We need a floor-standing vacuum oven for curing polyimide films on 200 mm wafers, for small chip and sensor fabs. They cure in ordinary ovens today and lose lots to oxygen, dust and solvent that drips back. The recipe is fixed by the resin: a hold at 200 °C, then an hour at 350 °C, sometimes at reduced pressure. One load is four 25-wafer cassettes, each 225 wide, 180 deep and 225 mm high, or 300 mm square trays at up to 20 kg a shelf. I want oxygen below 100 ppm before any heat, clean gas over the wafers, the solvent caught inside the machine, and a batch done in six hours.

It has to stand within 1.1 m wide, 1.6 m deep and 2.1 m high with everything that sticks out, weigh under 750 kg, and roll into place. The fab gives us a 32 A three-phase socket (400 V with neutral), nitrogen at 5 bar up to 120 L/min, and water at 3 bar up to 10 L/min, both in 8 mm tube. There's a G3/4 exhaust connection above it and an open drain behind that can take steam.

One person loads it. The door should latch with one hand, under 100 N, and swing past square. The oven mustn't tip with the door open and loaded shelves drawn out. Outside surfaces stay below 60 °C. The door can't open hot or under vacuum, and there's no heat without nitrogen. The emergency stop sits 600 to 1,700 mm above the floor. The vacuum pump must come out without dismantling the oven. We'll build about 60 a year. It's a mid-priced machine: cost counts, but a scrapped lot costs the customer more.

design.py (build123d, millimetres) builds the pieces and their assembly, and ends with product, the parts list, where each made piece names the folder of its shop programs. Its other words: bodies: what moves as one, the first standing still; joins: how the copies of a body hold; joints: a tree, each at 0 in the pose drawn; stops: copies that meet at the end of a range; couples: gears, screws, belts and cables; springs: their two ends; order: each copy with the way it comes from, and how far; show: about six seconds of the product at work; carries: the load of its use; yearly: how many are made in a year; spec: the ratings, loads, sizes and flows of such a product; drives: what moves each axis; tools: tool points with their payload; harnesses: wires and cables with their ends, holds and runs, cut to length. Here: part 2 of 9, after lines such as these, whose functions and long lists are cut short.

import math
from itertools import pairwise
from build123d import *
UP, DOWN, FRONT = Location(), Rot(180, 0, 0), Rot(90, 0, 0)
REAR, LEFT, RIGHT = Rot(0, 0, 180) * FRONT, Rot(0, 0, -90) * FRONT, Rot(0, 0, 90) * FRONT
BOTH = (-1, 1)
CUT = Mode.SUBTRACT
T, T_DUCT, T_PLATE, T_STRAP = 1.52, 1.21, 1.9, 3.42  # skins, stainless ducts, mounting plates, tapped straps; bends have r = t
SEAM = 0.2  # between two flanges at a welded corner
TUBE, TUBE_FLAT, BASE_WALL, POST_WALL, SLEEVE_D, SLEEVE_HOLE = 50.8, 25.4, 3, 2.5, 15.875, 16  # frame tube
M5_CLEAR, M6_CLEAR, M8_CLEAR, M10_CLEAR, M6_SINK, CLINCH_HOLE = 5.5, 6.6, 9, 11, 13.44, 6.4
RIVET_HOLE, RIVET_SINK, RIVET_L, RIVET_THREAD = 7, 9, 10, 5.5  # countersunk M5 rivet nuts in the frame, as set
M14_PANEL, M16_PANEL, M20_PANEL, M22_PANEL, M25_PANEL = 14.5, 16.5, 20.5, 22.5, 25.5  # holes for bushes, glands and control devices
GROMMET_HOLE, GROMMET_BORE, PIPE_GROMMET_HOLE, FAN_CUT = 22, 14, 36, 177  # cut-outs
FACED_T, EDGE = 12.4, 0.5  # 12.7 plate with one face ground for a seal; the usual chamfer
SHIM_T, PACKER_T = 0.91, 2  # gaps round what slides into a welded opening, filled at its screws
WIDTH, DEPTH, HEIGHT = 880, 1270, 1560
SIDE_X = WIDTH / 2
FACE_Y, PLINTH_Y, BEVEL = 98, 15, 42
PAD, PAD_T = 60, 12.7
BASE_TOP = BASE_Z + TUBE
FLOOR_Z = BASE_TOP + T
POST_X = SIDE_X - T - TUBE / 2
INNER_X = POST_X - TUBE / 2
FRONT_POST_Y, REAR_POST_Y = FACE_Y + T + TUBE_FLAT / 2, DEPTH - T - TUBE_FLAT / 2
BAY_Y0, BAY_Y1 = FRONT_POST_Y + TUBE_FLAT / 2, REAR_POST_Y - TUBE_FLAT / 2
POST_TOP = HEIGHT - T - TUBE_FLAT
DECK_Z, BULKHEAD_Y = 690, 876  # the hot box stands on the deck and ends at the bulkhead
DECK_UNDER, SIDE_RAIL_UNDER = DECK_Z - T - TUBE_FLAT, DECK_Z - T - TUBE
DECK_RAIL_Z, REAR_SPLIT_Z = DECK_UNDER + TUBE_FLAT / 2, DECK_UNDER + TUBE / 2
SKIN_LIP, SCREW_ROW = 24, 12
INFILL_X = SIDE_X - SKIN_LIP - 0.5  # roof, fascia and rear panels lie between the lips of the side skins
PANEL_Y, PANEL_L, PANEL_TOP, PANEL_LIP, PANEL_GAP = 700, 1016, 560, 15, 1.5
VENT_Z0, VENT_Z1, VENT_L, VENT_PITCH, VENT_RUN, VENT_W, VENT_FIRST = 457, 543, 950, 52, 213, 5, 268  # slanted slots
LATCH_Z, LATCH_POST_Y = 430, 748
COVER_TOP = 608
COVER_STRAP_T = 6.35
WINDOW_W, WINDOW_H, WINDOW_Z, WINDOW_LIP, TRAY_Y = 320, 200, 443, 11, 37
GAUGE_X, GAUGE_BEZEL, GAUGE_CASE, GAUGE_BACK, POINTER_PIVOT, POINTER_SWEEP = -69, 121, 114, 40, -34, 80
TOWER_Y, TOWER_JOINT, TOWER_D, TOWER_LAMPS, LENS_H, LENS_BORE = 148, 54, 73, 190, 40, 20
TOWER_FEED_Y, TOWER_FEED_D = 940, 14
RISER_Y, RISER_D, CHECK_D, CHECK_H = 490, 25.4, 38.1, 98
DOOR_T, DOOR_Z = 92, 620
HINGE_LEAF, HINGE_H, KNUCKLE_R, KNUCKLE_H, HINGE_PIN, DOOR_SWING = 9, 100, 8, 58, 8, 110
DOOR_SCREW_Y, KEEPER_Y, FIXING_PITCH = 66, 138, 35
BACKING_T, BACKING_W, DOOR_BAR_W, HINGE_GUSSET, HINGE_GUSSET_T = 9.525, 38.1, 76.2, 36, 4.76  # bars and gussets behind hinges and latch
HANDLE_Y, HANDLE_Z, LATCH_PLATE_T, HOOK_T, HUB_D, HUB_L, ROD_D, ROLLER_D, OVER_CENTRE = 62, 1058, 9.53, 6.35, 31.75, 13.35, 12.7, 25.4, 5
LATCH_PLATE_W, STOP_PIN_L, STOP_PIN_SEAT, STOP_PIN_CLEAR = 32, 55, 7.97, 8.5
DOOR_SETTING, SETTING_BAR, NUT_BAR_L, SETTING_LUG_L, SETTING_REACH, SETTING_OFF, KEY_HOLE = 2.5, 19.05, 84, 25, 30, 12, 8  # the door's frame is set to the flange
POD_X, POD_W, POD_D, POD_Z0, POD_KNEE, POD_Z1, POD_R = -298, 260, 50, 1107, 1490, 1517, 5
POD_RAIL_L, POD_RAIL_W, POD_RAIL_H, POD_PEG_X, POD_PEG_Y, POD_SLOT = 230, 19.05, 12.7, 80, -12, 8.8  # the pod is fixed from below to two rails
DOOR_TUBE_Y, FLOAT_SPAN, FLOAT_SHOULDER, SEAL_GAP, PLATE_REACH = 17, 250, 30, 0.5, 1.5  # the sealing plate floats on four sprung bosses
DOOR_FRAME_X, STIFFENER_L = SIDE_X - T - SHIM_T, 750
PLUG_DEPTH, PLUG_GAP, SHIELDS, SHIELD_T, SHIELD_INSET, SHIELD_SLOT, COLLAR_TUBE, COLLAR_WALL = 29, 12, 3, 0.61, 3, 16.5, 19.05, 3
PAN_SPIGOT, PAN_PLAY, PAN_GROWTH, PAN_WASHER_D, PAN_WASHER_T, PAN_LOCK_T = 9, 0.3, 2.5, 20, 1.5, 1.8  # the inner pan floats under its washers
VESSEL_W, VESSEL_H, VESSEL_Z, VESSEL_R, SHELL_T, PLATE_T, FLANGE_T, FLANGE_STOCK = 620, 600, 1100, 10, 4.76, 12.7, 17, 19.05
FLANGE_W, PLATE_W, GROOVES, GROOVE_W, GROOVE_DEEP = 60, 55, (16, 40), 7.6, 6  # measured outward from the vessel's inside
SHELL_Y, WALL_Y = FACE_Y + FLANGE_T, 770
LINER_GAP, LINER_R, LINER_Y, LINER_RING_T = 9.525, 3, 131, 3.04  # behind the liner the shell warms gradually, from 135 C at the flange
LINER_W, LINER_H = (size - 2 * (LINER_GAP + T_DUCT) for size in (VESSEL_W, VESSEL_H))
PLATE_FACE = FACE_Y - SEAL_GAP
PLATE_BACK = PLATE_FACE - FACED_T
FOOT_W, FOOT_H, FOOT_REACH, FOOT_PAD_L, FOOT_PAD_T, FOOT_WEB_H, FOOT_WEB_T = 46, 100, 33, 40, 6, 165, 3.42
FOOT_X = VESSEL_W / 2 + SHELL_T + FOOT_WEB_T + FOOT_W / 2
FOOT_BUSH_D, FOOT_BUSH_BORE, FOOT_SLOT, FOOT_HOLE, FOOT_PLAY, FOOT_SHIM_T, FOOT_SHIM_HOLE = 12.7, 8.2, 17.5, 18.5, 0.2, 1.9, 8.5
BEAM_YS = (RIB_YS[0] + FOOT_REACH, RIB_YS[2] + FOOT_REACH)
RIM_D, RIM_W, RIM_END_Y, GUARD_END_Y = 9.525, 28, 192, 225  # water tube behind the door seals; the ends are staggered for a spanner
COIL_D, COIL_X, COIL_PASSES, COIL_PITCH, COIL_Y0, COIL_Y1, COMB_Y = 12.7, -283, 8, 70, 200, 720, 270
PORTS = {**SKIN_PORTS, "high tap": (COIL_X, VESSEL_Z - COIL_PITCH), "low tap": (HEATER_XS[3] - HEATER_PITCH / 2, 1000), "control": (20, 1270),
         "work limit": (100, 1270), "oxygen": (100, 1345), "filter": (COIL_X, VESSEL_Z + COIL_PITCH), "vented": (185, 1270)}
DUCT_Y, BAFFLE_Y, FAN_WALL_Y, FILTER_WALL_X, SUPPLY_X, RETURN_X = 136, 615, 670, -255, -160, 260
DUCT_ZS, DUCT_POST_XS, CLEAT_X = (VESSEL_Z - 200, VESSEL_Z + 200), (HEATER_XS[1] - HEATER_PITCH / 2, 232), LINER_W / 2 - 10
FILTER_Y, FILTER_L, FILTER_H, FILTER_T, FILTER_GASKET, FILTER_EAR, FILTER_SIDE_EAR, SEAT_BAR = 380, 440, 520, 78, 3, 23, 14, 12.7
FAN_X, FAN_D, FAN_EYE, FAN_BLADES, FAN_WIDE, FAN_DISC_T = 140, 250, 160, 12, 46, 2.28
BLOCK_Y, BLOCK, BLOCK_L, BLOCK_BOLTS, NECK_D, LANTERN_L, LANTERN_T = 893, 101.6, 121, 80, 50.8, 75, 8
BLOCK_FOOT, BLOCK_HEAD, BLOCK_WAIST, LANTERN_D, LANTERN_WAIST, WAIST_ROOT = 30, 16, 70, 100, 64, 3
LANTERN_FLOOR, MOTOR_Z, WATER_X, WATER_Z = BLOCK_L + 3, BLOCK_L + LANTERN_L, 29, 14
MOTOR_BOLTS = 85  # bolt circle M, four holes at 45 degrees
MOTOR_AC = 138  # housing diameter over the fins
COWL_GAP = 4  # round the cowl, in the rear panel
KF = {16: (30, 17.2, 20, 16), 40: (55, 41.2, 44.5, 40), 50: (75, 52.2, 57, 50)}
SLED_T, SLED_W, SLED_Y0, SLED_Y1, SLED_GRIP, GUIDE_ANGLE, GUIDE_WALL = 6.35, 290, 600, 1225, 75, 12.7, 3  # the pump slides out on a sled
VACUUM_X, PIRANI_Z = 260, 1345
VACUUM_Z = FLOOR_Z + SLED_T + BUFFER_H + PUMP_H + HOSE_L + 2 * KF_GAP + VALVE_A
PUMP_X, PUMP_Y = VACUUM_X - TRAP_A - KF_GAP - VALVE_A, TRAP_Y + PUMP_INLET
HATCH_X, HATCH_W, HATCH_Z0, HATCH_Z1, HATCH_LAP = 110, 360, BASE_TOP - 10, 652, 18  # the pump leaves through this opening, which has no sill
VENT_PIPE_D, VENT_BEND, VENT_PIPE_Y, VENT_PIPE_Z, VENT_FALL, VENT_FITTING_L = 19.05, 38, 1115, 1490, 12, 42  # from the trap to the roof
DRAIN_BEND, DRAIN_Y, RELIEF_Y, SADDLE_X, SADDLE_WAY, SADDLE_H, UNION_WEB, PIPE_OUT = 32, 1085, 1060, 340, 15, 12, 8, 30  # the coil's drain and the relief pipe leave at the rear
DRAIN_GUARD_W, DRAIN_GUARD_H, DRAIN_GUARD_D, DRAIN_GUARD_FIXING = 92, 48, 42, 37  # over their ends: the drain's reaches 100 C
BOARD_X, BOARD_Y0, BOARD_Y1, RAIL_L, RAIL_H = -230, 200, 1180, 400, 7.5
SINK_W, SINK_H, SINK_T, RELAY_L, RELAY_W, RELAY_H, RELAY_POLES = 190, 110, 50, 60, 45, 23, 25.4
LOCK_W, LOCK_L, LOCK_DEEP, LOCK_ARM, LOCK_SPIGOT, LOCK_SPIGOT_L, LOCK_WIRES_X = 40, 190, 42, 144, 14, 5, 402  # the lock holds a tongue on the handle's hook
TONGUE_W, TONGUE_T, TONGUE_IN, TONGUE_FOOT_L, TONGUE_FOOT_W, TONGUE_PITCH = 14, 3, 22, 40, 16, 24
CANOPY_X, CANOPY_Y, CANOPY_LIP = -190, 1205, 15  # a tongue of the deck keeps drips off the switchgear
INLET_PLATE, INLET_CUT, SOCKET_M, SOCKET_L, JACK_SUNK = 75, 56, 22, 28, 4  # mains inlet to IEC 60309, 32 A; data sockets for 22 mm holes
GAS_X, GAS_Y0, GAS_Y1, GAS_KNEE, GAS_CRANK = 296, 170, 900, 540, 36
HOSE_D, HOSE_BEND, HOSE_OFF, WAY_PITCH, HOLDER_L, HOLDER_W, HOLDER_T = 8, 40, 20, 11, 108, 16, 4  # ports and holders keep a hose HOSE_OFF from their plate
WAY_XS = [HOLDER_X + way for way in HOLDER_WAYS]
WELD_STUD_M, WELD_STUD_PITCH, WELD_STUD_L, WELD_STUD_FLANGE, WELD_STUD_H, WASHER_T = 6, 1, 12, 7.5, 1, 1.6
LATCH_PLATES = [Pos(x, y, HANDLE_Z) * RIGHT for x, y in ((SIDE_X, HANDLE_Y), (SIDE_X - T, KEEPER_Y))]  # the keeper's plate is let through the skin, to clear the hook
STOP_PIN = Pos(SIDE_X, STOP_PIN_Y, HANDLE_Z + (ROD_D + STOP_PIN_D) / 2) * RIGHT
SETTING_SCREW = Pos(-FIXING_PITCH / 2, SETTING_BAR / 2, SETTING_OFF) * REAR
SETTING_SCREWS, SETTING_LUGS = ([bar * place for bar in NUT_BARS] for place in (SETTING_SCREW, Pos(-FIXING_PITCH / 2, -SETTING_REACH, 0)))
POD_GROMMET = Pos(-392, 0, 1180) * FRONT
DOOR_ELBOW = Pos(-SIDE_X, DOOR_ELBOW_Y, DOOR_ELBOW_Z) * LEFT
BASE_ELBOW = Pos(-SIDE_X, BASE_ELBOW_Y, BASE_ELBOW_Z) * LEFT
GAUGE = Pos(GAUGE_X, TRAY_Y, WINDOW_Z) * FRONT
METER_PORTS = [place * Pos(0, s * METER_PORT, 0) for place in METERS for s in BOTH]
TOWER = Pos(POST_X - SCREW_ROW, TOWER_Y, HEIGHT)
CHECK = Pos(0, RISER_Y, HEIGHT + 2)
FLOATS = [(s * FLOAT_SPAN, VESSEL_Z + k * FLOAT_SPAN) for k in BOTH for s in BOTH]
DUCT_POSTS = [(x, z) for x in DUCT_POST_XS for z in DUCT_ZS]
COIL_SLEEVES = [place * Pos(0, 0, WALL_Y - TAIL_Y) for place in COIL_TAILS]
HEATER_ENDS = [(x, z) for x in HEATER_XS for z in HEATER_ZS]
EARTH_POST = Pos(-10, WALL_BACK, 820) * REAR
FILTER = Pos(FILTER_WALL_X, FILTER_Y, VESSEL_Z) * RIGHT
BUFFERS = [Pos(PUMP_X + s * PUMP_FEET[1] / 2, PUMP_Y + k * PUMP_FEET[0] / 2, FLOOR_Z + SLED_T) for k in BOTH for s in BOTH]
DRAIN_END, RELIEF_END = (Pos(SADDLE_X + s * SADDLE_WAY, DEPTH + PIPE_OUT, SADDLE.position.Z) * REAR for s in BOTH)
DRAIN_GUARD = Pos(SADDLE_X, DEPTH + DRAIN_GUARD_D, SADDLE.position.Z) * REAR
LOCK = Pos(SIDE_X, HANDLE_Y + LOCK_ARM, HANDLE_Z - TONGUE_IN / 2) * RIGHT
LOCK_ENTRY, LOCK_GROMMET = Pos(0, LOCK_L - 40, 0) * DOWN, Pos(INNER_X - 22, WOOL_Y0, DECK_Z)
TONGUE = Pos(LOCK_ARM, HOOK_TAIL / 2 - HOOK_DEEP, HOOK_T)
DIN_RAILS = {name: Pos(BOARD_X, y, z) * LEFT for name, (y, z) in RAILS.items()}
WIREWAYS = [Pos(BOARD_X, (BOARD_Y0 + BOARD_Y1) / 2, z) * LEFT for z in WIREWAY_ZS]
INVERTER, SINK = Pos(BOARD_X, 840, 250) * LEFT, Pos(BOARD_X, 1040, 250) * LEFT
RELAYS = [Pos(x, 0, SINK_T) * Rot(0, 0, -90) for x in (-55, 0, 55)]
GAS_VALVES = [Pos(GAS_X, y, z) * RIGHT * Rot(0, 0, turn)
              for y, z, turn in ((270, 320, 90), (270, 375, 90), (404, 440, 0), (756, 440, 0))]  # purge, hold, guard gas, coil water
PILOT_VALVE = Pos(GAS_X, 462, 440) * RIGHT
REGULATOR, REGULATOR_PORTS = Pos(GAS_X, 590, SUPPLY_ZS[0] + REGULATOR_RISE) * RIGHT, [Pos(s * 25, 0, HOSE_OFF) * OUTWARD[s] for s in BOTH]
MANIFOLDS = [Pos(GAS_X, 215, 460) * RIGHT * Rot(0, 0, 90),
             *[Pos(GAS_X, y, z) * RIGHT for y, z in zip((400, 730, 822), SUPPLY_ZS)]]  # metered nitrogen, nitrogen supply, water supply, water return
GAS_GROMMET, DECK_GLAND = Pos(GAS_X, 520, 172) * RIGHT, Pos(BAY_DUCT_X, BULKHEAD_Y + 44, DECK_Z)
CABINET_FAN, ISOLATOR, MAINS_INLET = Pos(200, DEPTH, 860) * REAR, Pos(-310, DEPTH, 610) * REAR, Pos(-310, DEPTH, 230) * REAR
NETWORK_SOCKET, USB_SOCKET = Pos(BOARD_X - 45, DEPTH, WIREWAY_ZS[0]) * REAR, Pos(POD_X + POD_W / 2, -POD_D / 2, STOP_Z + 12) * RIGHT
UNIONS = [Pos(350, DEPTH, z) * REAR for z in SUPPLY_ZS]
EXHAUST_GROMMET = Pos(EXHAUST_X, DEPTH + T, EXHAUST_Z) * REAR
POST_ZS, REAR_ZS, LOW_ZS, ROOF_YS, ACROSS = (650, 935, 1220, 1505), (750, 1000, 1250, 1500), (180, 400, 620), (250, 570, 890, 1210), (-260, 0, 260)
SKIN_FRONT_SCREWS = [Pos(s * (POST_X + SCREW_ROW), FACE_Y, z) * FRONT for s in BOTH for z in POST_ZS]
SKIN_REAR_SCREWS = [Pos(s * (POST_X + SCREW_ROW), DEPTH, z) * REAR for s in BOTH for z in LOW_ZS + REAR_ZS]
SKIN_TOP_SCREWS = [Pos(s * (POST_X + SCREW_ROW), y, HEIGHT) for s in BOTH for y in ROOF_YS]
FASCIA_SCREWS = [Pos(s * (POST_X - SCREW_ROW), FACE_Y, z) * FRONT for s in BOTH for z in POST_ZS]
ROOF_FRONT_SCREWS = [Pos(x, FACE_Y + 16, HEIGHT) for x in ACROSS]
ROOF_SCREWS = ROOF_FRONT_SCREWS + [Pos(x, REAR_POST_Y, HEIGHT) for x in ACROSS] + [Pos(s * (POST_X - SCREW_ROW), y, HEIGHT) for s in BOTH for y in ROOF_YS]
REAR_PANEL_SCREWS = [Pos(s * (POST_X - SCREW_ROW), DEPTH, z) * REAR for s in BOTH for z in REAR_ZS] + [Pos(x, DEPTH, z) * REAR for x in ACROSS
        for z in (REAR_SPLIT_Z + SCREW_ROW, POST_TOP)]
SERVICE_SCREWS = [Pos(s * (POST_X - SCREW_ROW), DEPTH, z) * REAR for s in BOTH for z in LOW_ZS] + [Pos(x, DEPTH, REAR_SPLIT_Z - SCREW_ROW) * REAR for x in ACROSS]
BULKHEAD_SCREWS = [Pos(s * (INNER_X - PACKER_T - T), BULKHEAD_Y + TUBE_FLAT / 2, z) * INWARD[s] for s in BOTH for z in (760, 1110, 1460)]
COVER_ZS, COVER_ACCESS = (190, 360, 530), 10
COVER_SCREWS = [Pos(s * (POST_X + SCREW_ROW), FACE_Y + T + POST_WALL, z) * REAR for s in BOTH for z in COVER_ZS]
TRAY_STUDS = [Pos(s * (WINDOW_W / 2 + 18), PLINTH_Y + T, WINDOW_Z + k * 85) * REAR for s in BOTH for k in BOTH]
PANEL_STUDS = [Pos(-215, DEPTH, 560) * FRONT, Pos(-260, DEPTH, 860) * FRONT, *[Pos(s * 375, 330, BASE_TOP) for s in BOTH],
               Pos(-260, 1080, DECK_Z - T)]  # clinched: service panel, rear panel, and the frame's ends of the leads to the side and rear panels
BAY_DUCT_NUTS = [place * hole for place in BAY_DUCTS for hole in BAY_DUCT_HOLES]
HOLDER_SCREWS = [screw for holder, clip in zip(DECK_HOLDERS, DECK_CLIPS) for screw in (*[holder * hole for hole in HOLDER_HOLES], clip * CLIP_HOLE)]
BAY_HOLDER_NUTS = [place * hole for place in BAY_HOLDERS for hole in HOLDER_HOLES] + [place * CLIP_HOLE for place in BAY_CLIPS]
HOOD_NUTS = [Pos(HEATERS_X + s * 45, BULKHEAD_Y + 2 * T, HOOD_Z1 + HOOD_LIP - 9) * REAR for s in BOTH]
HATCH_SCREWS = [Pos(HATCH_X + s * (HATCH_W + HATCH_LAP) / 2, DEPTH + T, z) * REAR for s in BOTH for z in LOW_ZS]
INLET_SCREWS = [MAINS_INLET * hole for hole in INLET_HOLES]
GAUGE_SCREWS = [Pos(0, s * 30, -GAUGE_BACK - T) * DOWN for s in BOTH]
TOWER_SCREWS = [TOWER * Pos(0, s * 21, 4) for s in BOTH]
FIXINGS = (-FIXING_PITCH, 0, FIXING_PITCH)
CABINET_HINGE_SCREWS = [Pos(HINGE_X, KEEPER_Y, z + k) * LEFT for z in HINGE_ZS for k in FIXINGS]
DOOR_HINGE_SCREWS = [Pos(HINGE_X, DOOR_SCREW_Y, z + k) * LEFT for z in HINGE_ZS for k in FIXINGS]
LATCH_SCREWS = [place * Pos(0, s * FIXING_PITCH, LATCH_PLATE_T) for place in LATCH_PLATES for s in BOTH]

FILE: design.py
POD_RAILS = [Pos(POD_X, 0, z) for z in (POD_Z0 + T, POD_KNEE - 25)]
POD_RAIL_HOLES, POD_PEG_HOLES = [Pos(s * 105, 0, POD_RAIL_H / 2) * REAR for s in BOTH], [Pos(s * POD_PEG_X, POD_PEG_Y, 0) * DOWN for s in BOTH]
POD_RAIL_SCREWS = [rail * hole * Pos(0, 0, T) for rail in POD_RAILS for hole in POD_RAIL_HOLES]
POD_SCREWS, POD_PEGS = [POD_RAILS[0] * hole * Pos(0, 0, T) for hole in POD_PEG_HOLES], [POD_RAILS[1] * hole for hole in POD_PEG_HOLES]
DOOR_BACK_SCREWS = [Pos(x, DOOR_T - 13, z) * way for z, way in ((HEIGHT, UP), (DOOR_Z, DOWN)) for x in (-330, -110, 110, 330)]
ELBOW_HOLES = [Pos(22, -15, 5), Pos(-15, 19, 5)]
ELBOW_SCREWS = [DOOR_ELBOW * place for place in ELBOW_HOLES]
TONGUE_HOLES = [Pos(s * TONGUE_PITCH / 2, 0, TONGUE_T) for s in BOTH]
TONGUE_SCREWS = [TONGUE * place for place in TONGUE_HOLES]
LOCK_HOLES = [Pos(s * 15, y, LOCK_DEEP) for s in BOTH for y in (45, 175)]
LOCK_SCREWS = [LOCK * place for place in LOCK_HOLES]
PAN_WASHERS = [Pos(x, PLATE_FACE + PLUG_DEPTH + PAN_PLAY, z) * REAR for x, z in FLOATS]
FOOT_SEATS = [Pos(s * FOOT_X, y, DECK_Z - T) for y in BEAM_YS for s in BOTH]
FOOT_PADS = [place * Pos(0, 0, FOOT_SHIM_T) for place in FOOT_SEATS]
FOOT_BOLTS = [place * Pos(0, 0, FOOT_PAD_T + SHELL_T) for place in FOOT_PADS]
DUCT_REAR_SCREWS = [Pos(x, BAFFLE_Y - T_DUCT, z) * FRONT for x, z in DUCT_POSTS]
DUCT_FRONT_SCREWS = [Pos(x, DUCT_Y - T_DUCT, z) * FRONT for x in (COIL_X, CLEAT_X) for z in DUCT_ZS]
FILTER_HOLES = [Pos(x, s * (FILTER_H / 2 + 12), FILTER_GASKET + 2) for s in BOTH for x in (-180, 0, 180)]
FILTER_SIDE_HOLES = [Pos(s * (FILTER_L + FILTER_SIDE_EAR) / 2, y, FILTER_GASKET + 2) for s in BOTH for y in (-160, 0, 160)]
FILTER_SCREWS, FILTER_SIDE_SCREWS = ([FILTER * place for place in holes] for holes in (FILTER_HOLES, FILTER_SIDE_HOLES))
SEAT_BARS = [FILTER * Pos(s * (FILTER_L + FILTER_SIDE_EAR) / 2, 0, -T_PLATE) for s in BOTH]
BLOCK_SCREWS = [Pos(s * BLOCK_BOLTS / 2, k * BLOCK_BOLTS / 2, BLOCK_FOOT) for s in BOTH for k in BOTH]
MOTOR_HOLES = [Rot(0, 0, 45 + 90 * k) * Pos(MOTOR_BOLTS / 2, 0, 0) for k in range(4)]
LANTERN_SCREWS = [Pos(0, 0, BLOCK_L + LANTERN_T) * hole for hole in MOTOR_HOLES]
MOTOR_SCREWS = [Pos(0, 0, MOTOR_Z - LANTERN_T) * hole * DOWN for hole in MOTOR_HOLES]
FEED_DROP = math.sqrt((VESSEL_R + RIM_W) ** 2 - (WAY_XS[2] - VESSEL_W / 2 + VESSEL_R) ** 2) - VESSEL_R
FLANGE_FEED = Pos(WAY_XS[2], SHELL_Y, VESSEL_Z - VESSEL_H / 2 - FEED_DROP) * REAR
FLANGE_VENT = Pos(VESSEL_R - VESSEL_W / 2, SHELL_Y, VESSEL_Z + VESSEL_H / 2 - VESSEL_R) * REAR * Pos(*polar(VESSEL_R + RIM_W - 1, 45))
FLANGE_HOLES = [Pos(s * (VESSEL_W / 2 + a), FACE_Y, VESSEL_Z + k * (VESSEL_H / 2 + b)) * FRONT for s in BOTH for k in BOTH for a, b in ((54, -150), (-150, 54))]
LIFTING_HOLES = [Pos(s * FLOAT_SPAN, PLATE_BACK + FACED_T / 2, VESSEL_Z + VESSEL_H / 2 + PLATE_W) for s in BOTH]
HUB_SCREW = Pos(0, 20, 15) * REAR
FLOOR_SCREWS = [Pos(BOARD_X + 20, y, FLOOR_Z + T_PLATE) for y in (250, 540, 830, 1120)] + [Pos(GAS_X + 30, y, FLOOR_Z + T_PLATE) for y in (250, 555, GAS_Y1 - 60)]
BOARD_TOP_SCREWS = [Pos(BOARD_X + 20, y, DECK_UNDER - PACKER_T - T_PLATE) * DOWN for y in BEAM_YS]
GAS_TOP_SCREWS = [Pos(GAS_X - GAS_CRANK - 20, y, DECK_UNDER - PACKER_T - T_PLATE) * DOWN for y in BEAM_YS]
SLED_SCREWS = [Pos(PUMP_X + s * 100, SLED_Y1 - 45, FLOOR_Z + SLED_T) for s in BOTH]
RAIL_HOLES = [Pos(s * (RAIL_L / 2 - 10), 0, 1) for s in BOTH]
WIREWAY_HOLES = [Pos(x, 0, 2) for x in (-420, 0, 420)]
INVERTER_HOLES = [Pos(s * 30, k * 65.5, 3) for s in BOTH for k in BOTH]
SINK_HOLES = [Pos(s * (SINK_W / 2 + 9), k * 40, 4) for s in BOTH for k in BOTH]
GEAR_SCREWS = [place * hole for places, holes in ((DIN_RAILS.values(), RAIL_HOLES), (WIREWAYS, WIREWAY_HOLES), ([INVERTER], INVERTER_HOLES), ([SINK], SINK_HOLES))
               for place in places for hole in holes]
RELAY_HOLES = [Pos(s * 23.8, 0, 3) for s in BOTH]
RELAY_SCREWS = [place * hole for place in RELAYS for hole in RELAY_HOLES]
GAS_HOLES, MANIFOLD_HOLES = [Pos(s * 12, 0, 0) * DOWN for s in BOTH], [Pos(s * 30, -10, 0) * DOWN for s in BOTH]
GAS_SCREWS = [place * Pos(0, 0, -T_PLATE) * hole for places, holes in (([*GAS_VALVES, PILOT_VALVE, REGULATOR], GAS_HOLES), (MANIFOLDS, MANIFOLD_HOLES))
              for place in places for hole in holes]
CABINET_FAN_HOLES = [Pos(s * 95, k * 95, 6) for s in BOTH for k in BOTH]
CABINET_FAN_SCREWS = [CABINET_FAN * place for place in CABINET_FAN_HOLES]
DRAIN_GUARD_HOLES = [Pos(s * DRAIN_GUARD_FIXING, 0, 0) for s in BOTH]
DRAIN_GUARD_SCREWS = [DRAIN_GUARD * place for place in DRAIN_GUARD_HOLES]
ISOLATOR_HOLES = [Pos(s * 24, k * 24, 3) for s in BOTH for k in BOTH]

# ---- Frame tubes that take screws: the places of their copies, and of the rivet nuts in each
TOP_RAIL_NUTS = [Pos(s * SCREW_ROW, y, TUBE_FLAT) for s in BOTH for y in ROOF_YS]
RIVETED = {
    "Front post": ([Pos(s * POST_X, FRONT_POST_Y, 0) for s in BOTH], [Pos(s * SCREW_ROW, -TUBE_FLAT / 2, z) * FRONT for s in BOTH for z in POST_ZS]),
    "Rear post": ([Pos(s * POST_X, REAR_POST_Y, 0) for s in BOTH], [Pos(s * SCREW_ROW, TUBE_FLAT / 2, z) * REAR for s in BOTH for z in LOW_ZS + REAR_ZS]),
    "Bulkhead post": ([Pos(s * POST_X, BULKHEAD_Y + TUBE_FLAT / 2, 0) * Rot(0, 0, 90 - 90 * s) for s in BOTH],
                      [Pos(-TUBE / 2, 0, place.position.Z) * LEFT for place in BULKHEAD_SCREWS[:3]]),
    "Left top rail": ([Pos(-POST_X, 0, POST_TOP)], TOP_RAIL_NUTS),
    "Right top rail": ([Pos(POST_X, 0, POST_TOP)], TOP_RAIL_NUTS + [Pos(-SCREW_ROW, place.position.Y, TUBE_FLAT) for place in TOWER_SCREWS]),
    "Deck cross rail": ([Pos(0, BULKHEAD_Y, DECK_RAIL_Z)], [Pos(place.position.X, 0, -TUBE_FLAT / 2) * DOWN for place in HOLDER_SCREWS[:3]]),
    "Vessel beam": ([Pos(0, y, DECK_RAIL_Z) for y in BEAM_YS],
                    [Pos(place.position.X, place.position.Y - BEAM_YS[0], -TUBE_FLAT / 2) * DOWN for place in (*HOLDER_SCREWS[:3], BOARD_TOP_SCREWS[0], GAS_TOP_SCREWS[0])]),
    "Rear rail": ([Pos(0, REAR_POST_Y, REAR_SPLIT_Z)], [Pos(x, TUBE_FLAT / 2, s * SCREW_ROW) * REAR for x in ACROSS for s in BOTH] + [Pos(SADDLE_X, 0, TUBE / 2)]),
    "Rear top rail": ([Pos(0, REAR_POST_Y, POST_TOP)], [place for x in ACROSS for place in (Pos(x, TUBE_FLAT / 2, 0) * REAR, Pos(x, 0, TUBE / 2))])}
TUBES_AT, NUTS_IN = ({name: both[k] for name, both in RIVETED.items()} for k in (0, 1))
RIVET_NUTS = [(f"{name}-{k}", place * hole) for name in RIVETED for k, place in enumerate(TUBES_AT[name], 1) for hole in NUTS_IN[name]]


# ======== Sketches and features

def filleted(points, closed):
    """Lines and arcs through (point, radius) pairs."""
    ends, count = [], len(points)
    for k, (point, radius) in enumerate(points):
        if not radius or not closed and k in (0, count - 1):
            ends.append((point, None, point))
            continue
        back, ahead = (points[k - 1][0] - point).normalized(), (points[(k + 1) % count][0] - point).normalized()
        half = math.acos(back.dot(ahead)) / 2
        leg = radius / math.tan(half)
        ends.append((point + back * leg, point + (back + ahead).normalized() * (radius / math.sin(half) - radius), point + ahead * leg))
    edges = []
    for k, (start, middle, end) in enumerate(ends):
        if middle is not None:
            edges.append(Edge.make_three_point_arc(start, middle, end))
        following = ends[(k + 1) % count][0]
        if (closed or k < count - 1) and (following - end).length > 1e-6:
            edges.append(Edge.make_line(end, following))
    return Wire(edges)


def outline(points):
    """A face through corners (u, v) or (u, v, radius)."""
    return Face(filleted([(Vector(p[0], p[1]), p[2] if len(p) > 2 else 0) for p in points], True))


def oblong(width, height, radius=0, u=0, v=0):
    return outline([(u + a * width / 2, v + b * height / 2, radius) for a, b in ((-1, -1), (1, -1), (1, 1), (-1, 1))])


def disc(diameter, u=0, v=0):
    return Face(Wire.make_circle(diameter / 2, Plane((u, v, 0))))


def hexagon(flats):
    return outline([polar(flats / math.sqrt(3), 60 * k) for k in range(6)])


def polar(radius, degrees):
    return radius * math.cos(math.radians(degrees)), radius * math.sin(math.radians(degrees))


def folded(points, t=T, r=None):
    """Section of a bent sheet. The points run along one face, with the metal on their left; r is the inside radius."""
    r, line = r or t, [Vector(*p) for p in points]
    normals = [Vector(0, 0, 1).cross(b - a).normalized() for a, b in zip(line, line[1:])]
    near, far = [], []
    for point, before, after in zip(line, [normals[0], *normals], [*normals, normals[-1]]):
        turn, other = before.cross(after).Z, point + (before + after) * (t / (1 + before.dot(after)))
        radii = (0, 0) if abs(turn) < 1e-9 else (r + t, r) if turn > 0 else (r, r + t)
        near.append((point.X, point.Y, radii[0]))
        far.append((other.X, other.Y, radii[1]))
    return outline(near + far[::-1])


def vessel_outline(offset):
    """The vessel's inside, grown by offset, in x and z."""
    return oblong(VESSEL_W + 2 * offset, VESSEL_H + 2 * offset, VESSEL_R + offset, 0, VESSEL_Z)


def liner_outline(offset, v=VESSEL_Z):
    """The same for the liner."""
    return oblong(LINER_W + 2 * offset, LINER_H + 2 * offset, LINER_R + offset, 0, v)


def setting_slot(width, place):
    """In y and z: room for a screw or pin while the door's frame is set."""
    return oblong(width + 2 * DOOR_SETTING, width, width / 2, place.position.Y, place.position.Z)


def extruded(plane, way, sketch, start, end, mode):
    faces = sketch if isinstance(sketch, list) else [sketch]
    extrude([Pos(Vector(way) * start) * plane.location * face for face in faces], amount=end - start, dir=way, mode=mode)


def along_x(sketch, start, end, mode=Mode.ADD):
    """Extrudes a sketch in y and z."""
    extruded(Plane.YZ, (1, 0, 0), sketch, start, end, mode)


def along_y(sketch, start, end, mode=Mode.ADD):
    """Extrudes a sketch in x and z."""
    extruded(Plane.XZ, (0, 1, 0), sketch, start, end, mode)


def along_z(sketch, start, end, mode=Mode.ADD):
    """Extrudes a sketch in x and y."""
    extruded(Plane.XY, (0, 0, 1), sketch, start, end, mode)


def turned(points, mode=Mode.ADD, at=UP):
    """Revolves corners (r, z) or (r, z, radius) about the z axis of a place."""
    revolve(at * Plane.XZ.location * outline(points), Axis.Z.located(at), mode=mode)


def drilled(places, diameter, depth):
    """Holes that go into each place along its -z."""
    with Locations(*places):
        Cylinder(diameter / 2, depth, align=(Align.CENTER, Align.CENTER, Align.MAX), mode=CUT)


def drilled_blind(places, diameter, depth, angle=118):
    """The same, ending in the drill's point."""
    for place in places:
        turned([(0, 0), (diameter / 2, 0), (diameter / 2, -depth), (0, -depth - diameter / 2 / math.tan(math.radians(angle / 2)))], CUT, place)


def countersunk(places):
    """Holes for ISO 10642 M6."""
    with Locations(*places):
        CounterSinkHole(M6_CLEAR / 2, M6_SINK / 2, 20, 90)


def rivet_holes(tube):
    """Countersunk holes through one wall, for the rivet nuts of this tube."""
    with Locations(*NUTS_IN[tube]):
        CounterSinkHole(RIVET_HOLE / 2, RIVET_SINK / 2, POST_WALL + 1, 90)


def bent(points, radius, diameter, wall=0, mode=Mode.ADD):
    """Sweeps a rod or tube along corners in space."""
    path = filleted([(Vector(*p), radius) for p in points], False)
    start = Plane(points[0], z_dir=Vector(*points[1]) - Vector(*points[0]))
    bore = [Wire.make_circle(diameter / 2 - wall, start)] if wall else []
    sweep(Face(Wire.make_circle(diameter / 2, start), bore), path, mode=mode)


def box_tube(width, height, u, v, wall=POST_WALL):
    return Face(oblong(width, height, wall + 1, u, v).outer_wire(), [oblong(width - 2 * wall, height - 2 * wall, 1, u, v).outer_wire()])


def tray(width, height, depth, t):
    """A sheet with its face on z = 0 and four flanges toward -z."""
    a, b = width / 2, height / 2
    along_y(folded([(a, -depth), (a, 0), (-a, 0), (-a, -depth)], t), 2 * t - b, b - 2 * t)
    along_x(folded([(b, -depth), (b, 0), (-b, 0), (-b, -depth)], t), 2 * t - a, a - 2 * t)


def bevelled_pan(x0, x1, side, corner=2 * T):
    """A pan that is open to the rear, with welded corners. side runs from the top rear over bevel and front to the bottom rear."""
    *upper, (front, knee), (_, bottom), (rear, _) = side
    start = (front + corner, knee + corner * (upper[-1][1] - knee) / (upper[-1][0] - front))
    along_x(folded(side), x0 + corner, x1 - corner)
    along_x([folded([*upper, start]), folded([(front + corner, bottom), (rear, bottom)])], x0 + T + SEAM, x1 - T - SEAM)
    along_z(folded([(x0, rear), (x0, front), (x1, front), (x1, rear)], r=corner - T), bottom + 2 * T, knee - 2)
    for x in (x0, x1 - T):
        along_x(outline([(rear, upper[0][1]), *upper[-1:], start, (front + corner, bottom), (rear, bottom)]), x, x + T)


def kf_flange(size, length, at=UP, bore=None):
    """A clamp flange on a place, with its tube toward -z."""
    rim, recess, tube, clear = (d / 2 for d in KF[size])
    clear = bore / 2 if bore else clear
    turned([(clear, -length), (tube, -length), (tube, -3 - (rim - tube) * math.tan(math.radians(15))), (rim, -3), (rim, 0), (recess, 0), (recess, -2.5), (clear, -2.5)], at=at)


def flat_ring(outside, bore, thickness):
    with BuildPart() as ring:
        turned([(bore / 2, 0), (outside / 2, 0), (outside / 2, thickness), (bore / 2, thickness)])
    return ring.part


def chamfered_ring(outside, bore, thickness):
    with BuildPart() as ring:
        add(flat_ring(outside, bore, thickness))
        chamfer(ring.edges().filter_by(GeomType.CIRCLE), EDGE)
    return ring.part


def threaded_end(d, shoulder, length, relief):
    """Corners of a stud that points toward -z, from its tip to its shoulder."""
    r, root = d / 2, d * 0.37
    return [(0, shoulder - length), (root, shoulder - length), (r, shoulder - length + r - root), (r, shoulder - relief), (root, shoulder - relief), (root, shoulder)]


def behind(places, depth):
    """Places of the nuts that lie depth under these screws."""
    return [place * Pos(0, 0, -depth) * DOWN for place in places]



def mitred_tube(length):
    """Lies along x, with its outer face on y = 0."""
    with BuildPart() as tube:
        along_x(box_tube(TUBE, TUBE, TUBE / 2, TUBE / 2, BASE_WALL), -length / 2, length / 2)
        along_z(outline([(-length / 2, 0), (length / 2, 0), (length / 2 - TUBE, TUBE), (TUBE - length / 2, TUBE)]), 0, TUBE, Mode.INTERSECT)
    return tube.part


def make_plinth_end():
    return mitred_tube(WIDTH)


def make_plinth_side():
    return mitred_tube(DEPTH - PLINTH_Y)


def make_pump_bearer():
    with BuildPart() as tube:
        along_x(box_tube(TUBE, TUBE, 0, TUBE / 2, BASE_WALL), TUBE - SIDE_X, SIDE_X - TUBE)
    return tube.part


def make_pump_sled():
    """Drawn out by its grip, it brings the pump's lifting eye outside the cabinet."""
    with BuildPart() as sled:
        along_z(oblong(SLED_W, SLED_Y1 - SLED_Y0 - 25, 8, PUMP_X, (SLED_Y0 + SLED_Y1 - 25) / 2), FLOOR_Z, FLOOR_Z + SLED_T)
        along_x(folded([(SLED_Y1 - 30, FLOOR_Z), (SLED_Y1, FLOOR_Z), (SLED_Y1, FLOOR_Z + SLED_GRIP)], SLED_T, 9), PUMP_X - 80, PUMP_X + 80)
        along_y(oblong(110, 28, 14, PUMP_X, FLOOR_Z + SLED_GRIP - 28), SLED_Y1 - SLED_T, SLED_Y1, CUT)
        along_z([oblong(170, 230, 20, PUMP_X, SLED_Y0 + y) for y in (155, 425)], FLOOR_Z, FLOOR_Z + SLED_T, CUT)
        drilled(BUFFERS, 8, SLED_T)  # M8
        drilled(SLED_SCREWS, M6_CLEAR, SLED_T)
    return sled.part


def make_sled_guide():
    a, w, half = GUIDE_ANGLE, GUIDE_WALL, (SLED_Y1 - SLED_Y0) / 2
    with BuildPart() as guide:
        along_y(outline([(0, 0), (a, 0), (a, w), (w, w), (w, a), (0, a)]), -half, half)
    return guide.part


def make_beam_sleeve():
    return flat_ring(SLEEVE_D, M8_CLEAR, TUBE_FLAT)


def make_castor_pad():
    with BuildPart() as pad:
        along_z(oblong(PAD, PAD, 6), 0, PAD_T)
        drilled([DOWN], 12, PAD_T)  # M12
    return pad.part


def make_front_post():
    with BuildPart() as post:
        along_z(box_tube(TUBE, TUBE_FLAT, 0, 0), BASE_TOP, POST_TOP)
        rivet_holes("Front post")
        drilled([Pos(s * SCREW_ROW, -TUBE_FLAT / 2, z) * FRONT for s in BOTH for z in COVER_ZS], M5_CLEAR, POST_WALL)
        drilled([Pos(s * SCREW_ROW, TUBE_FLAT / 2, z) * REAR for s in BOTH for z in COVER_ZS], COVER_ACCESS, POST_WALL)  # the heads of the cover's screws go through
    return post.part


def make_rear_post():
    with BuildPart() as post:
        along_z(box_tube(TUBE, TUBE_FLAT, 0, 0), BASE_TOP, POST_TOP)
        rivet_holes("Rear post")
    return post.part


def make_bulkhead_post():
    with BuildPart() as post:
        along_z(box_tube(TUBE, TUBE_FLAT, 0, 0), DECK_Z - T, POST_TOP)
        rivet_holes("Bulkhead post")
    return post.part

def make_latch_post():
    with BuildPart() as post:
        along_z(box_tube(TUBE_FLAT, TUBE, 0, 0), BASE_TOP, SIDE_RAIL_UNDER)
    return post.part


def make_deck_side_rail():
    """Of the plinth's square tube: it keeps the door's springs from rocking the vessel back, off its upper seals."""
    with BuildPart() as rail:
        along_y(box_tube(TUBE, TUBE, 0, TUBE / 2, BASE_WALL), BAY_Y0, BAY_Y1)
    return rail.part


def top_tube():
    along_y(box_tube(TUBE, TUBE_FLAT, 0, TUBE_FLAT / 2), FACE_Y + 4, DEPTH - 4)


def make_left_top_rail():
    with BuildPart() as rail:
        top_tube()
        rivet_holes("Left top rail")
    return rail.part


def make_right_top_rail():
    with BuildPart() as rail:
        top_tube()
        rivet_holes("Right top rail")
        drilled([Pos(-SCREW_ROW, TOWER_Y, TUBE_FLAT), Pos(-SCREW_ROW, TOWER_FEED_Y, 0) * DOWN], TOWER_FEED_D, POST_WALL)  # the light tower's cable runs inside
    return rail.part


def cross_tube():
    along_x(box_tube(TUBE, TUBE_FLAT, 0, 0), -INNER_X, INNER_X)


def make_deck_cross_rail():
    with BuildPart() as rail:
        cross_tube()
        rivet_holes("Deck cross rail")
    return rail.part


def make_lock_rail():
    with BuildPart() as rail:
        cross_tube()
    return rail.part


def make_vessel_beam():
    with BuildPart() as rail:
        cross_tube()
        rivet_holes("Vessel beam")
        drilled([Pos(s * FOOT_X, 0, TUBE_FLAT / 2) for s in BOTH], SLEEVE_HOLE, TUBE_FLAT)
    return rail.part


def make_rear_rail():
    with BuildPart() as rail:
        along_x(box_tube(TUBE_FLAT, TUBE, 0, 0), -INNER_X, INNER_X)
        rivet_holes("Rear rail")
    return rail.part


def make_rear_top_rail():
    with BuildPart() as rail:
        along_x(box_tube(TUBE_FLAT, TUBE, 0, 0), -INNER_X, INNER_X)
        rivet_holes("Rear top rail")
    return rail.part


def backing_plate(middle):
    with BuildPart() as plate:
        along_z(oblong(BACKING_W, HINGE_H, 0, BAY_Y0 + BACKING_W / 2 - KEEPER_Y), -BACKING_T, 0)
        drilled([Pos(0, s * FIXING_PITCH, 0) for s in BOTH], 6, BACKING_T)  # M6
        drilled([UP], middle, BACKING_T)
    return plate.part


def make_hinge_backing():
    return backing_plate(6)


def make_hinge_gusset():
    """Ties the backing to the whole width of the post, for a door that is pushed against its stop."""
    with BuildPart() as gusset:
        along_z(outline([(0, 4), (4, 0), (HINGE_GUSSET, 0), (HINGE_GUSSET, 6), (6, HINGE_GUSSET), (0, HINGE_GUSSET)]), -HINGE_GUSSET_T / 2, HINGE_GUSSET_T / 2)
    return gusset.part


def make_keeper_backing():
    return backing_plate(M10_CLEAR)


def make_floor_pan():
    """Its upturned edges are the lower stops of the side panels."""
    x = SIDE_X - PANEL_LIP
    with BuildPart() as pan:
        along_y(folded([(-x, BASE_TOP + 20), (-x, BASE_TOP), (x, BASE_TOP), (x, BASE_TOP + 20)]), BAY_Y0 + 5, BAY_Y1 - 5)
        along_z([oblong(2 * TUBE_FLAT + 10, TUBE + 10, 3, s * x, LATCH_POST_Y) for s in BOTH], BASE_TOP, BASE_TOP + 20, CUT)
        drilled(FLOOR_SCREWS + SLED_SCREWS, CLINCH_HOLE, SLED_T + T)
        drilled([place * DOWN for place in PANEL_STUDS[2:4]], 6, T)  # clinch studs
    return pan.part


def make_deck():
    """The vessel stands on the beams, through four windows. The tongue over the switchgear is a tray that sheds water behind the gear plate."""
    x, y0, y1, left, neck = INNER_X - 5, FACE_Y + 6, BULKHEAD_Y + 20, -POST_X, BULKHEAD_Y + 32
    with BuildPart() as deck:
        along_z(outline([(-x, y0, 3), (x, y0, 3), (x, y1, 3), (CANOPY_X - 10, y1, 3), (CANOPY_X - 10, neck), (-x, neck)]), DECK_Z - T, DECK_Z)
        along_y(folded([(CANOPY_X, DECK_Z - CANOPY_LIP), (CANOPY_X, DECK_Z), (left, DECK_Z), (left, DECK_Z + CANOPY_LIP)]), neck, CANOPY_Y)
        along_x(folded([(CANOPY_Y - 5, DECK_Z - T), (CANOPY_Y + 3 * T, DECK_Z - T), (CANOPY_Y + 3 * T, DECK_Z + CANOPY_LIP)]), left + 2 * T, CANOPY_X - 3 * T)
        along_z([oblong(FOOT_W + 4, FOOT_PAD_L + 4, 3, s * FOOT_X, y) for y in BEAM_YS for s in BOTH], DECK_Z - T, DECK_Z, CUT)
        along_z([oblong(6 * WAY_PITCH, 2 * WAY_PITCH, WAY_PITCH, WAY_XS[2], RIM_END_Y), disc(2 * WAY_PITCH, WAY_XS[2], GUARD_END_Y)], DECK_Z - T, DECK_Z, CUT)
        drilled([DECK_GLAND], M25_PANEL, T)
        drilled([LOCK_GROMMET], GROMMET_HOLE, T)
        drilled([PANEL_STUDS[4] * DOWN], 6, T)  # clinch stud
    return deck.part


# ======== Skins

def side_skin(s):
    x, lip = s * SIDE_X, s * (SIDE_X - SKIN_LIP)
    with BuildPart() as skin:
        along_z(folded([(lip, FACE_Y), (x, FACE_Y), (x, DEPTH), (lip, DEPTH)][::s]), BASE_TOP, HEIGHT - 2 * T)
        along_y(folded([(x, HEIGHT - 10), (x, HEIGHT), (lip, HEIGHT)][::s]), FACE_Y + 2 * T, DEPTH - 2 * T)
        along_x(oblong(PANEL_L + 2 * PANEL_GAP, 2 * (PANEL_TOP + PANEL_GAP), 2, PANEL_Y), x, lip, CUT)
        drilled(SKIN_FRONT_SCREWS + SKIN_REAR_SCREWS + SKIN_TOP_SCREWS, M5_CLEAR, T)
        drilled(COVER_SCREWS, M5_CLEAR, POST_WALL + T)
    return skin.part


def make_left_skin():
    with BuildPart() as skin:
        add(side_skin(-1))
        drilled(CABINET_HINGE_SCREWS, M6_CLEAR, 12)
        drilled([BASE_ELBOW], M20_PANEL, T)
    return skin.part


def make_right_skin():
    with BuildPart() as skin:
        add(side_skin(1))
        along_x(oblong(LATCH_PLATE_W + 2, HINGE_H + 2, 7, KEEPER_Y, HANDLE_Z), SIDE_X - T, SIDE_X, CUT)
        drilled(LOCK_SCREWS, CLINCH_HOLE, LOCK_DEEP + T)
        drilled([LOCK * LOCK_ENTRY * DOWN], LOCK_SPIGOT + 1, T)
    return skin.part


def vent_slots(s):
    """Slots that rise toward the front, cut short at both ends of their band."""
    rise, slots = (VENT_Z1 - VENT_Z0) / VENT_RUN, []
    for low in range(VENT_FIRST, PANEL_Y + VENT_L // 2 + VENT_RUN - 30, VENT_PITCH):
        y0, y1 = max(low - VENT_RUN, PANEL_Y - VENT_L / 2), min(low, PANEL_Y + VENT_L / 2)
        y = (y0 + y1) / 2
        place = Pos(s * (y - PANEL_Y), VENT_Z0 + rise * (low - y) - (BASE_TOP + PANEL_TOP) / 2) * Rot(0, 0, -s * math.degrees(math.atan(rise)))
        slots.append(place * oblong((y1 - y0) * math.hypot(1, rise), VENT_W, VENT_W / 2))
    return slots


def side_panel(s):
    with BuildPart() as panel:
        tray(PANEL_L, PANEL_TOP - BASE_TOP, PANEL_LIP, T)
        along_z(vent_slots(s), -T, 0, CUT)
        drilled([Pos(0, LATCH_Z - (BASE_TOP + PANEL_TOP) / 2, 0)], M22_PANEL, T)
    return panel.part


def make_left_panel():
    return side_panel(-1)


def make_right_panel():
    return side_panel(1)


def make_fascia():
    top = HEIGHT - T
    with BuildPart() as fascia:
        along_y(outline([(-INFILL_X, COVER_TOP - 20, 2), (INFILL_X, COVER_TOP - 20, 2), (INFILL_X, top - 3 * T, 2), (-INFILL_X, top - 3 * T, 2)]), FACE_Y, FACE_Y + T)
        along_x(folded([(FACE_Y + 28, top), (FACE_Y, top), (FACE_Y, top - 10)]), 1 - INNER_X, INNER_X - 1)
        along_y(vessel_outline(FLANGE_W + 5), FACE_Y, FACE_Y + T, CUT)  # room for the hot flange to rise
        drilled(FASCIA_SCREWS, M5_CLEAR, T)
        drilled(ROOF_FRONT_SCREWS, CLINCH_HOLE, 2 * T)
    return fascia.part


def make_roof():
    with BuildPart() as roof:
        along_z(oblong(2 * INFILL_X, DEPTH - FACE_Y, 1, 0, (DEPTH + FACE_Y) / 2), HEIGHT - T, HEIGHT)
        drilled(ROOF_SCREWS + TOWER_SCREWS, M5_CLEAR, 6)
        drilled([TOWER], 12, T)
        drilled([CHECK], PIPE_GROMMET_HOLE, 6)
    return roof.part


def make_rear_panel():
    with BuildPart() as panel:
        along_y(oblong(2 * INFILL_X, HEIGHT - T - REAR_SPLIT_Z - 1, 2, 0, (HEIGHT - T + REAR_SPLIT_Z) / 2), DEPTH - T, DEPTH)
        along_y(disc(MOTOR_AC + 2 * COWL_GAP, FAN_X, VESSEL_Z), DEPTH - T, DEPTH, CUT)  # the motor's cowl breathes outside
        along_y(oblong(FAN_CUT, FAN_CUT, 1, CABINET_FAN.position.X, CABINET_FAN.position.Z), DEPTH - T, DEPTH, CUT)
        drilled(REAR_PANEL_SCREWS, M5_CLEAR, T)
        drilled([DRAIN_END, RELIEF_END], COIL_D + 6, PIPE_OUT + T)
        drilled(CABINET_FAN_SCREWS, CLINCH_HOLE, 8)
        drilled(DRAIN_GUARD_SCREWS, CLINCH_HOLE, DRAIN_GUARD_D + T)
        drilled([PANEL_STUDS[1] * DOWN], 6, T)  # clinch stud
    return panel.part


def make_drain_guard():
    """Keeps hands off the ends of the drain and relief pipes; their hoses leave through its face."""
    with BuildPart() as guard:
        tray(DRAIN_GUARD_W, DRAIN_GUARD_H, DRAIN_GUARD_D, T)
        drilled([Pos(s * SADDLE_WAY, 0, 0) for s in BOTH], M22_PANEL, T)
        drilled(DRAIN_GUARD_HOLES, M5_CLEAR, T)
    return guard.part


def hatch_outline(lap):
    return oblong(HATCH_W + 2 * lap, HATCH_Z1 - HATCH_Z0 + 2 * lap, 8, HATCH_X, (HATCH_Z0 + HATCH_Z1) / 2)


def make_pump_hatch():
    with BuildPart() as hatch:
        along_y(hatch_outline(HATCH_LAP), DEPTH, DEPTH + T)
        drilled(HATCH_SCREWS, M5_CLEAR, T)
        drilled([EXHAUST_GROMMET], PIPE_GROMMET_HOLE, T)
    return hatch.part


def make_service_panel():
    with BuildPart() as panel:
        along_y(oblong(2 * INFILL_X, REAR_SPLIT_Z - BASE_TOP - 1, 2, 0, (REAR_SPLIT_Z + BASE_TOP) / 2), DEPTH - T, DEPTH)
        drilled(SERVICE_SCREWS, M5_CLEAR, T)
        drilled(UNIONS, M16_PANEL, T)
        along_y(hatch_outline(0), DEPTH - T, DEPTH, CUT)
        drilled([MAINS_INLET], INLET_CUT, T)
        drilled(HATCH_SCREWS + INLET_SCREWS, CLINCH_HOLE, 8)
        drilled([NETWORK_SOCKET], M22_PANEL, T)
        drilled([ISOLATOR], 12, T)
        drilled([ISOLATOR * hole for hole in ISOLATOR_HOLES], 4.5, 5)
        drilled([PANEL_STUDS[0] * DOWN], 6, T)  # clinch stud
    return panel.part


def rear_openings():
    """Room for all that leaves the vessel's rear wall, and for a box spanner on the heaters' nuts."""
    return [oblong(BLOCK + 6, BLOCK + 6, 3, FAN_X, VESSEL_Z), disc(60, VACUUM_X, VACUUM_Z), disc(36, VACUUM_X, PIRANI_Z), *[disc(26, x, z) for x, z in PORTS.values()],
            *[disc(33, x, z) for x, z in HEATER_ENDS], *[disc(30, COIL_X, place.position.Z) for place in COIL_SLEEVES],
            disc(20, EARTH_POST.position.X, EARTH_POST.position.Z)]


def make_bulkhead():
    x, vent_x = INNER_X - PACKER_T, VACUUM_X * (BULKHEAD_Y - RISER_Y) / (VENT_PIPE_Y - RISER_Y)
    with BuildPart() as wall:
        along_z(folded([(-x, BULKHEAD_Y + 24), (-x, BULKHEAD_Y), (x, BULKHEAD_Y), (x, BULKHEAD_Y + 24)]), DECK_Z, HEIGHT - 4)
        along_y(oblong(50, 2 * (HEIGHT - VENT_PIPE_Z + 30), 10, vent_x, HEIGHT), BULKHEAD_Y, BULKHEAD_Y + T, CUT)
        along_y(rear_openings(), BULKHEAD_Y, BULKHEAD_Y + T, CUT)
        drilled(BULKHEAD_SCREWS, M5_CLEAR, T)
        drilled(BAY_DUCT_NUTS + BAY_HOLDER_NUTS + HOOD_NUTS, 5, HOLDER_T + T)  # clinch studs
    return wall.part


def make_front_cover():
    with BuildPart() as cover:
        bevelled_pan(-SIDE_X, SIDE_X, [(FACE_Y, COVER_TOP), (PLINTH_Y + BEVEL, COVER_TOP), (PLINTH_Y, COVER_TOP - BEVEL), (PLINTH_Y, BASE_TOP), (FACE_Y, BASE_TOP)])
        along_y(oblong(WINDOW_W + 2 * T + SEAM, WINDOW_H + 2 * T + SEAM, 2 * T + SEAM / 2, 0, WINDOW_Z), PLINTH_Y, PLINTH_Y + T, CUT)
    return cover.part


def make_window_rim():
    """Half of the lip round the instrument window, welded in and ground flush."""
    a, b = WINDOW_W / 2, WINDOW_H / 2
    with BuildPart() as rim:
        along_y(folded([(-a, 0), (-a, b), (a, b), (a, 0)]), 0, WINDOW_LIP)  # a strip, not a fold of the cover
    return rim.part


def make_cover_strap():
    edge = SIDE_X - T - POST_X - SCREW_ROW
    with BuildPart() as strap:
        along_y(oblong(2 * edge, COVER_ZS[2] - COVER_ZS[0] + 40, 0, 0, COVER_ZS[1]), -COVER_STRAP_T, 0)
        drilled([Pos(0, 0, z) * REAR for z in COVER_ZS], 5, COVER_STRAP_T)  # M5
    return strap.part


def make_instrument_tray():
    a, b, y = WINDOW_W / 2 + 2 * T + SEAM, WINDOW_H / 2 + 2 * T + SEAM, PLINTH_Y + T
    with BuildPart() as panel:
        along_z(folded([(-a - 26, y), (-a, y), (-a, TRAY_Y), (a, TRAY_Y), (a, y), (a + 26, y)]), WINDOW_Z - b + T, WINDOW_Z + b - T)
        along_x(folded([(y, WINDOW_Z + b), (TRAY_Y, WINDOW_Z + b), (TRAY_Y, WINDOW_Z - b), (y, WINDOW_Z - b)]), T - a, a - T)
        drilled([GAUGE], GAUGE_CASE + 1, T)
        drilled(METER_PORTS, M14_PANEL, T)
        drilled([place * DOWN for place in TRAY_STUDS], WELD_STUD_FLANGE + 0.5, T)
    return panel.part


def make_gauge_clamp():
    b = GAUGE_CASE / 2 + 6
    with BuildPart() as clamp:
        along_x(folded([(-b, -T), (-b, -GAUGE_BACK - T), (b, -GAUGE_BACK - T), (b, -T)]), -12, 12)
        drilled(GAUGE_SCREWS, M5_CLEAR, T)
    return clamp.part


# ======== Door

def make_door_pan():
    with BuildPart() as pan:
        bevelled_pan(-SIDE_X, SIDE_X, [(DOOR_T, HEIGHT), (BEVEL, HEIGHT), (0, HEIGHT - BEVEL), (0, DOOR_Z), (DOOR_T, DOOR_Z)])
        drilled(DOOR_HINGE_SCREWS + LATCH_SCREWS[:2], M6_CLEAR, 12)
        drilled(LATCH_PLATES[:1], M10_CLEAR, T)
        along_x(setting_slot(STOP_PIN_CLEAR, STOP_PIN), SIDE_X - T, SIDE_X, CUT)
        drilled(POD_RAIL_SCREWS + DOOR_BACK_SCREWS, M5_CLEAR, T)
        drilled(ELBOW_SCREWS, CLINCH_HOLE, 7)
        drilled([POD_GROMMET, DOOR_ELBOW], GROMMET_HOLE, T)
    return pan.part


def make_door_back():
    z0, z1 = DOOR_Z + T, HEIGHT - T
    with BuildPart() as back:
        along_x(folded([(DOOR_T - 26, z0), (DOOR_T, z0), (DOOR_T, z1), (DOOR_T - 26, z1)], T_DUCT), T + SEAM - SIDE_X, SIDE_X - T - SEAM)
        along_y(vessel_outline(PLATE_W + 3), DOOR_T - T_DUCT, DOOR_T, CUT)
        drilled(DOOR_BACK_SCREWS, CLINCH_HOLE, 4)
        drilled([place * DOWN for place in SETTING_SCREWS], KEY_HOLE, DOOR_T)
    return back.part


def door_bar(s, slots):
    faces = s * (DOOR_FRAME_X - BACKING_T), s * DOOR_FRAME_X
    along_x(oblong(DOOR_BAR_W, 780, 0, 48, (DOOR_Z + HEIGHT) / 2), *faces)
    along_x(slots, *faces, CUT)


def make_hinge_bar():
    with BuildPart() as bar:
        door_bar(-1, [setting_slot(M6_CLEAR, place) for place in DOOR_HINGE_SCREWS])
    return bar.part


def make_latch_bar():
    with BuildPart() as bar:
        door_bar(1, [setting_slot(M10_CLEAR, LATCH_PLATES[0]), *[setting_slot(M6_CLEAR, place) for place in LATCH_SCREWS[:2]]])
        drilled([STOP_PIN], STOP_PIN_SEAT, 22)  # reamed, for a press fit
    return bar.part


def make_nut_bar():
    """Takes the screws of a hinge or of the handle's plate. With these eased, its setting screw draws the frame and the sealing plate toward the flange."""
    with BuildPart() as bar:
        along_z(oblong(NUT_BAR_L, SETTING_BAR), 0, SETTING_BAR)
        drilled([Pos(x, 0, SETTING_BAR) for x in FIXINGS], 6, SETTING_BAR)  # M6
        drilled([SETTING_SCREW], M6_CLEAR, SETTING_BAR)
    return bar.part


def make_setting_lug():
    with BuildPart() as lug:
        along_z(oblong(SETTING_LUG_L, SETTING_BAR), 0, SETTING_BAR)
        drilled([Pos(0, SETTING_BAR / 2, SETTING_OFF) * REAR], 6, SETTING_BAR)  # M6
    return lug.part
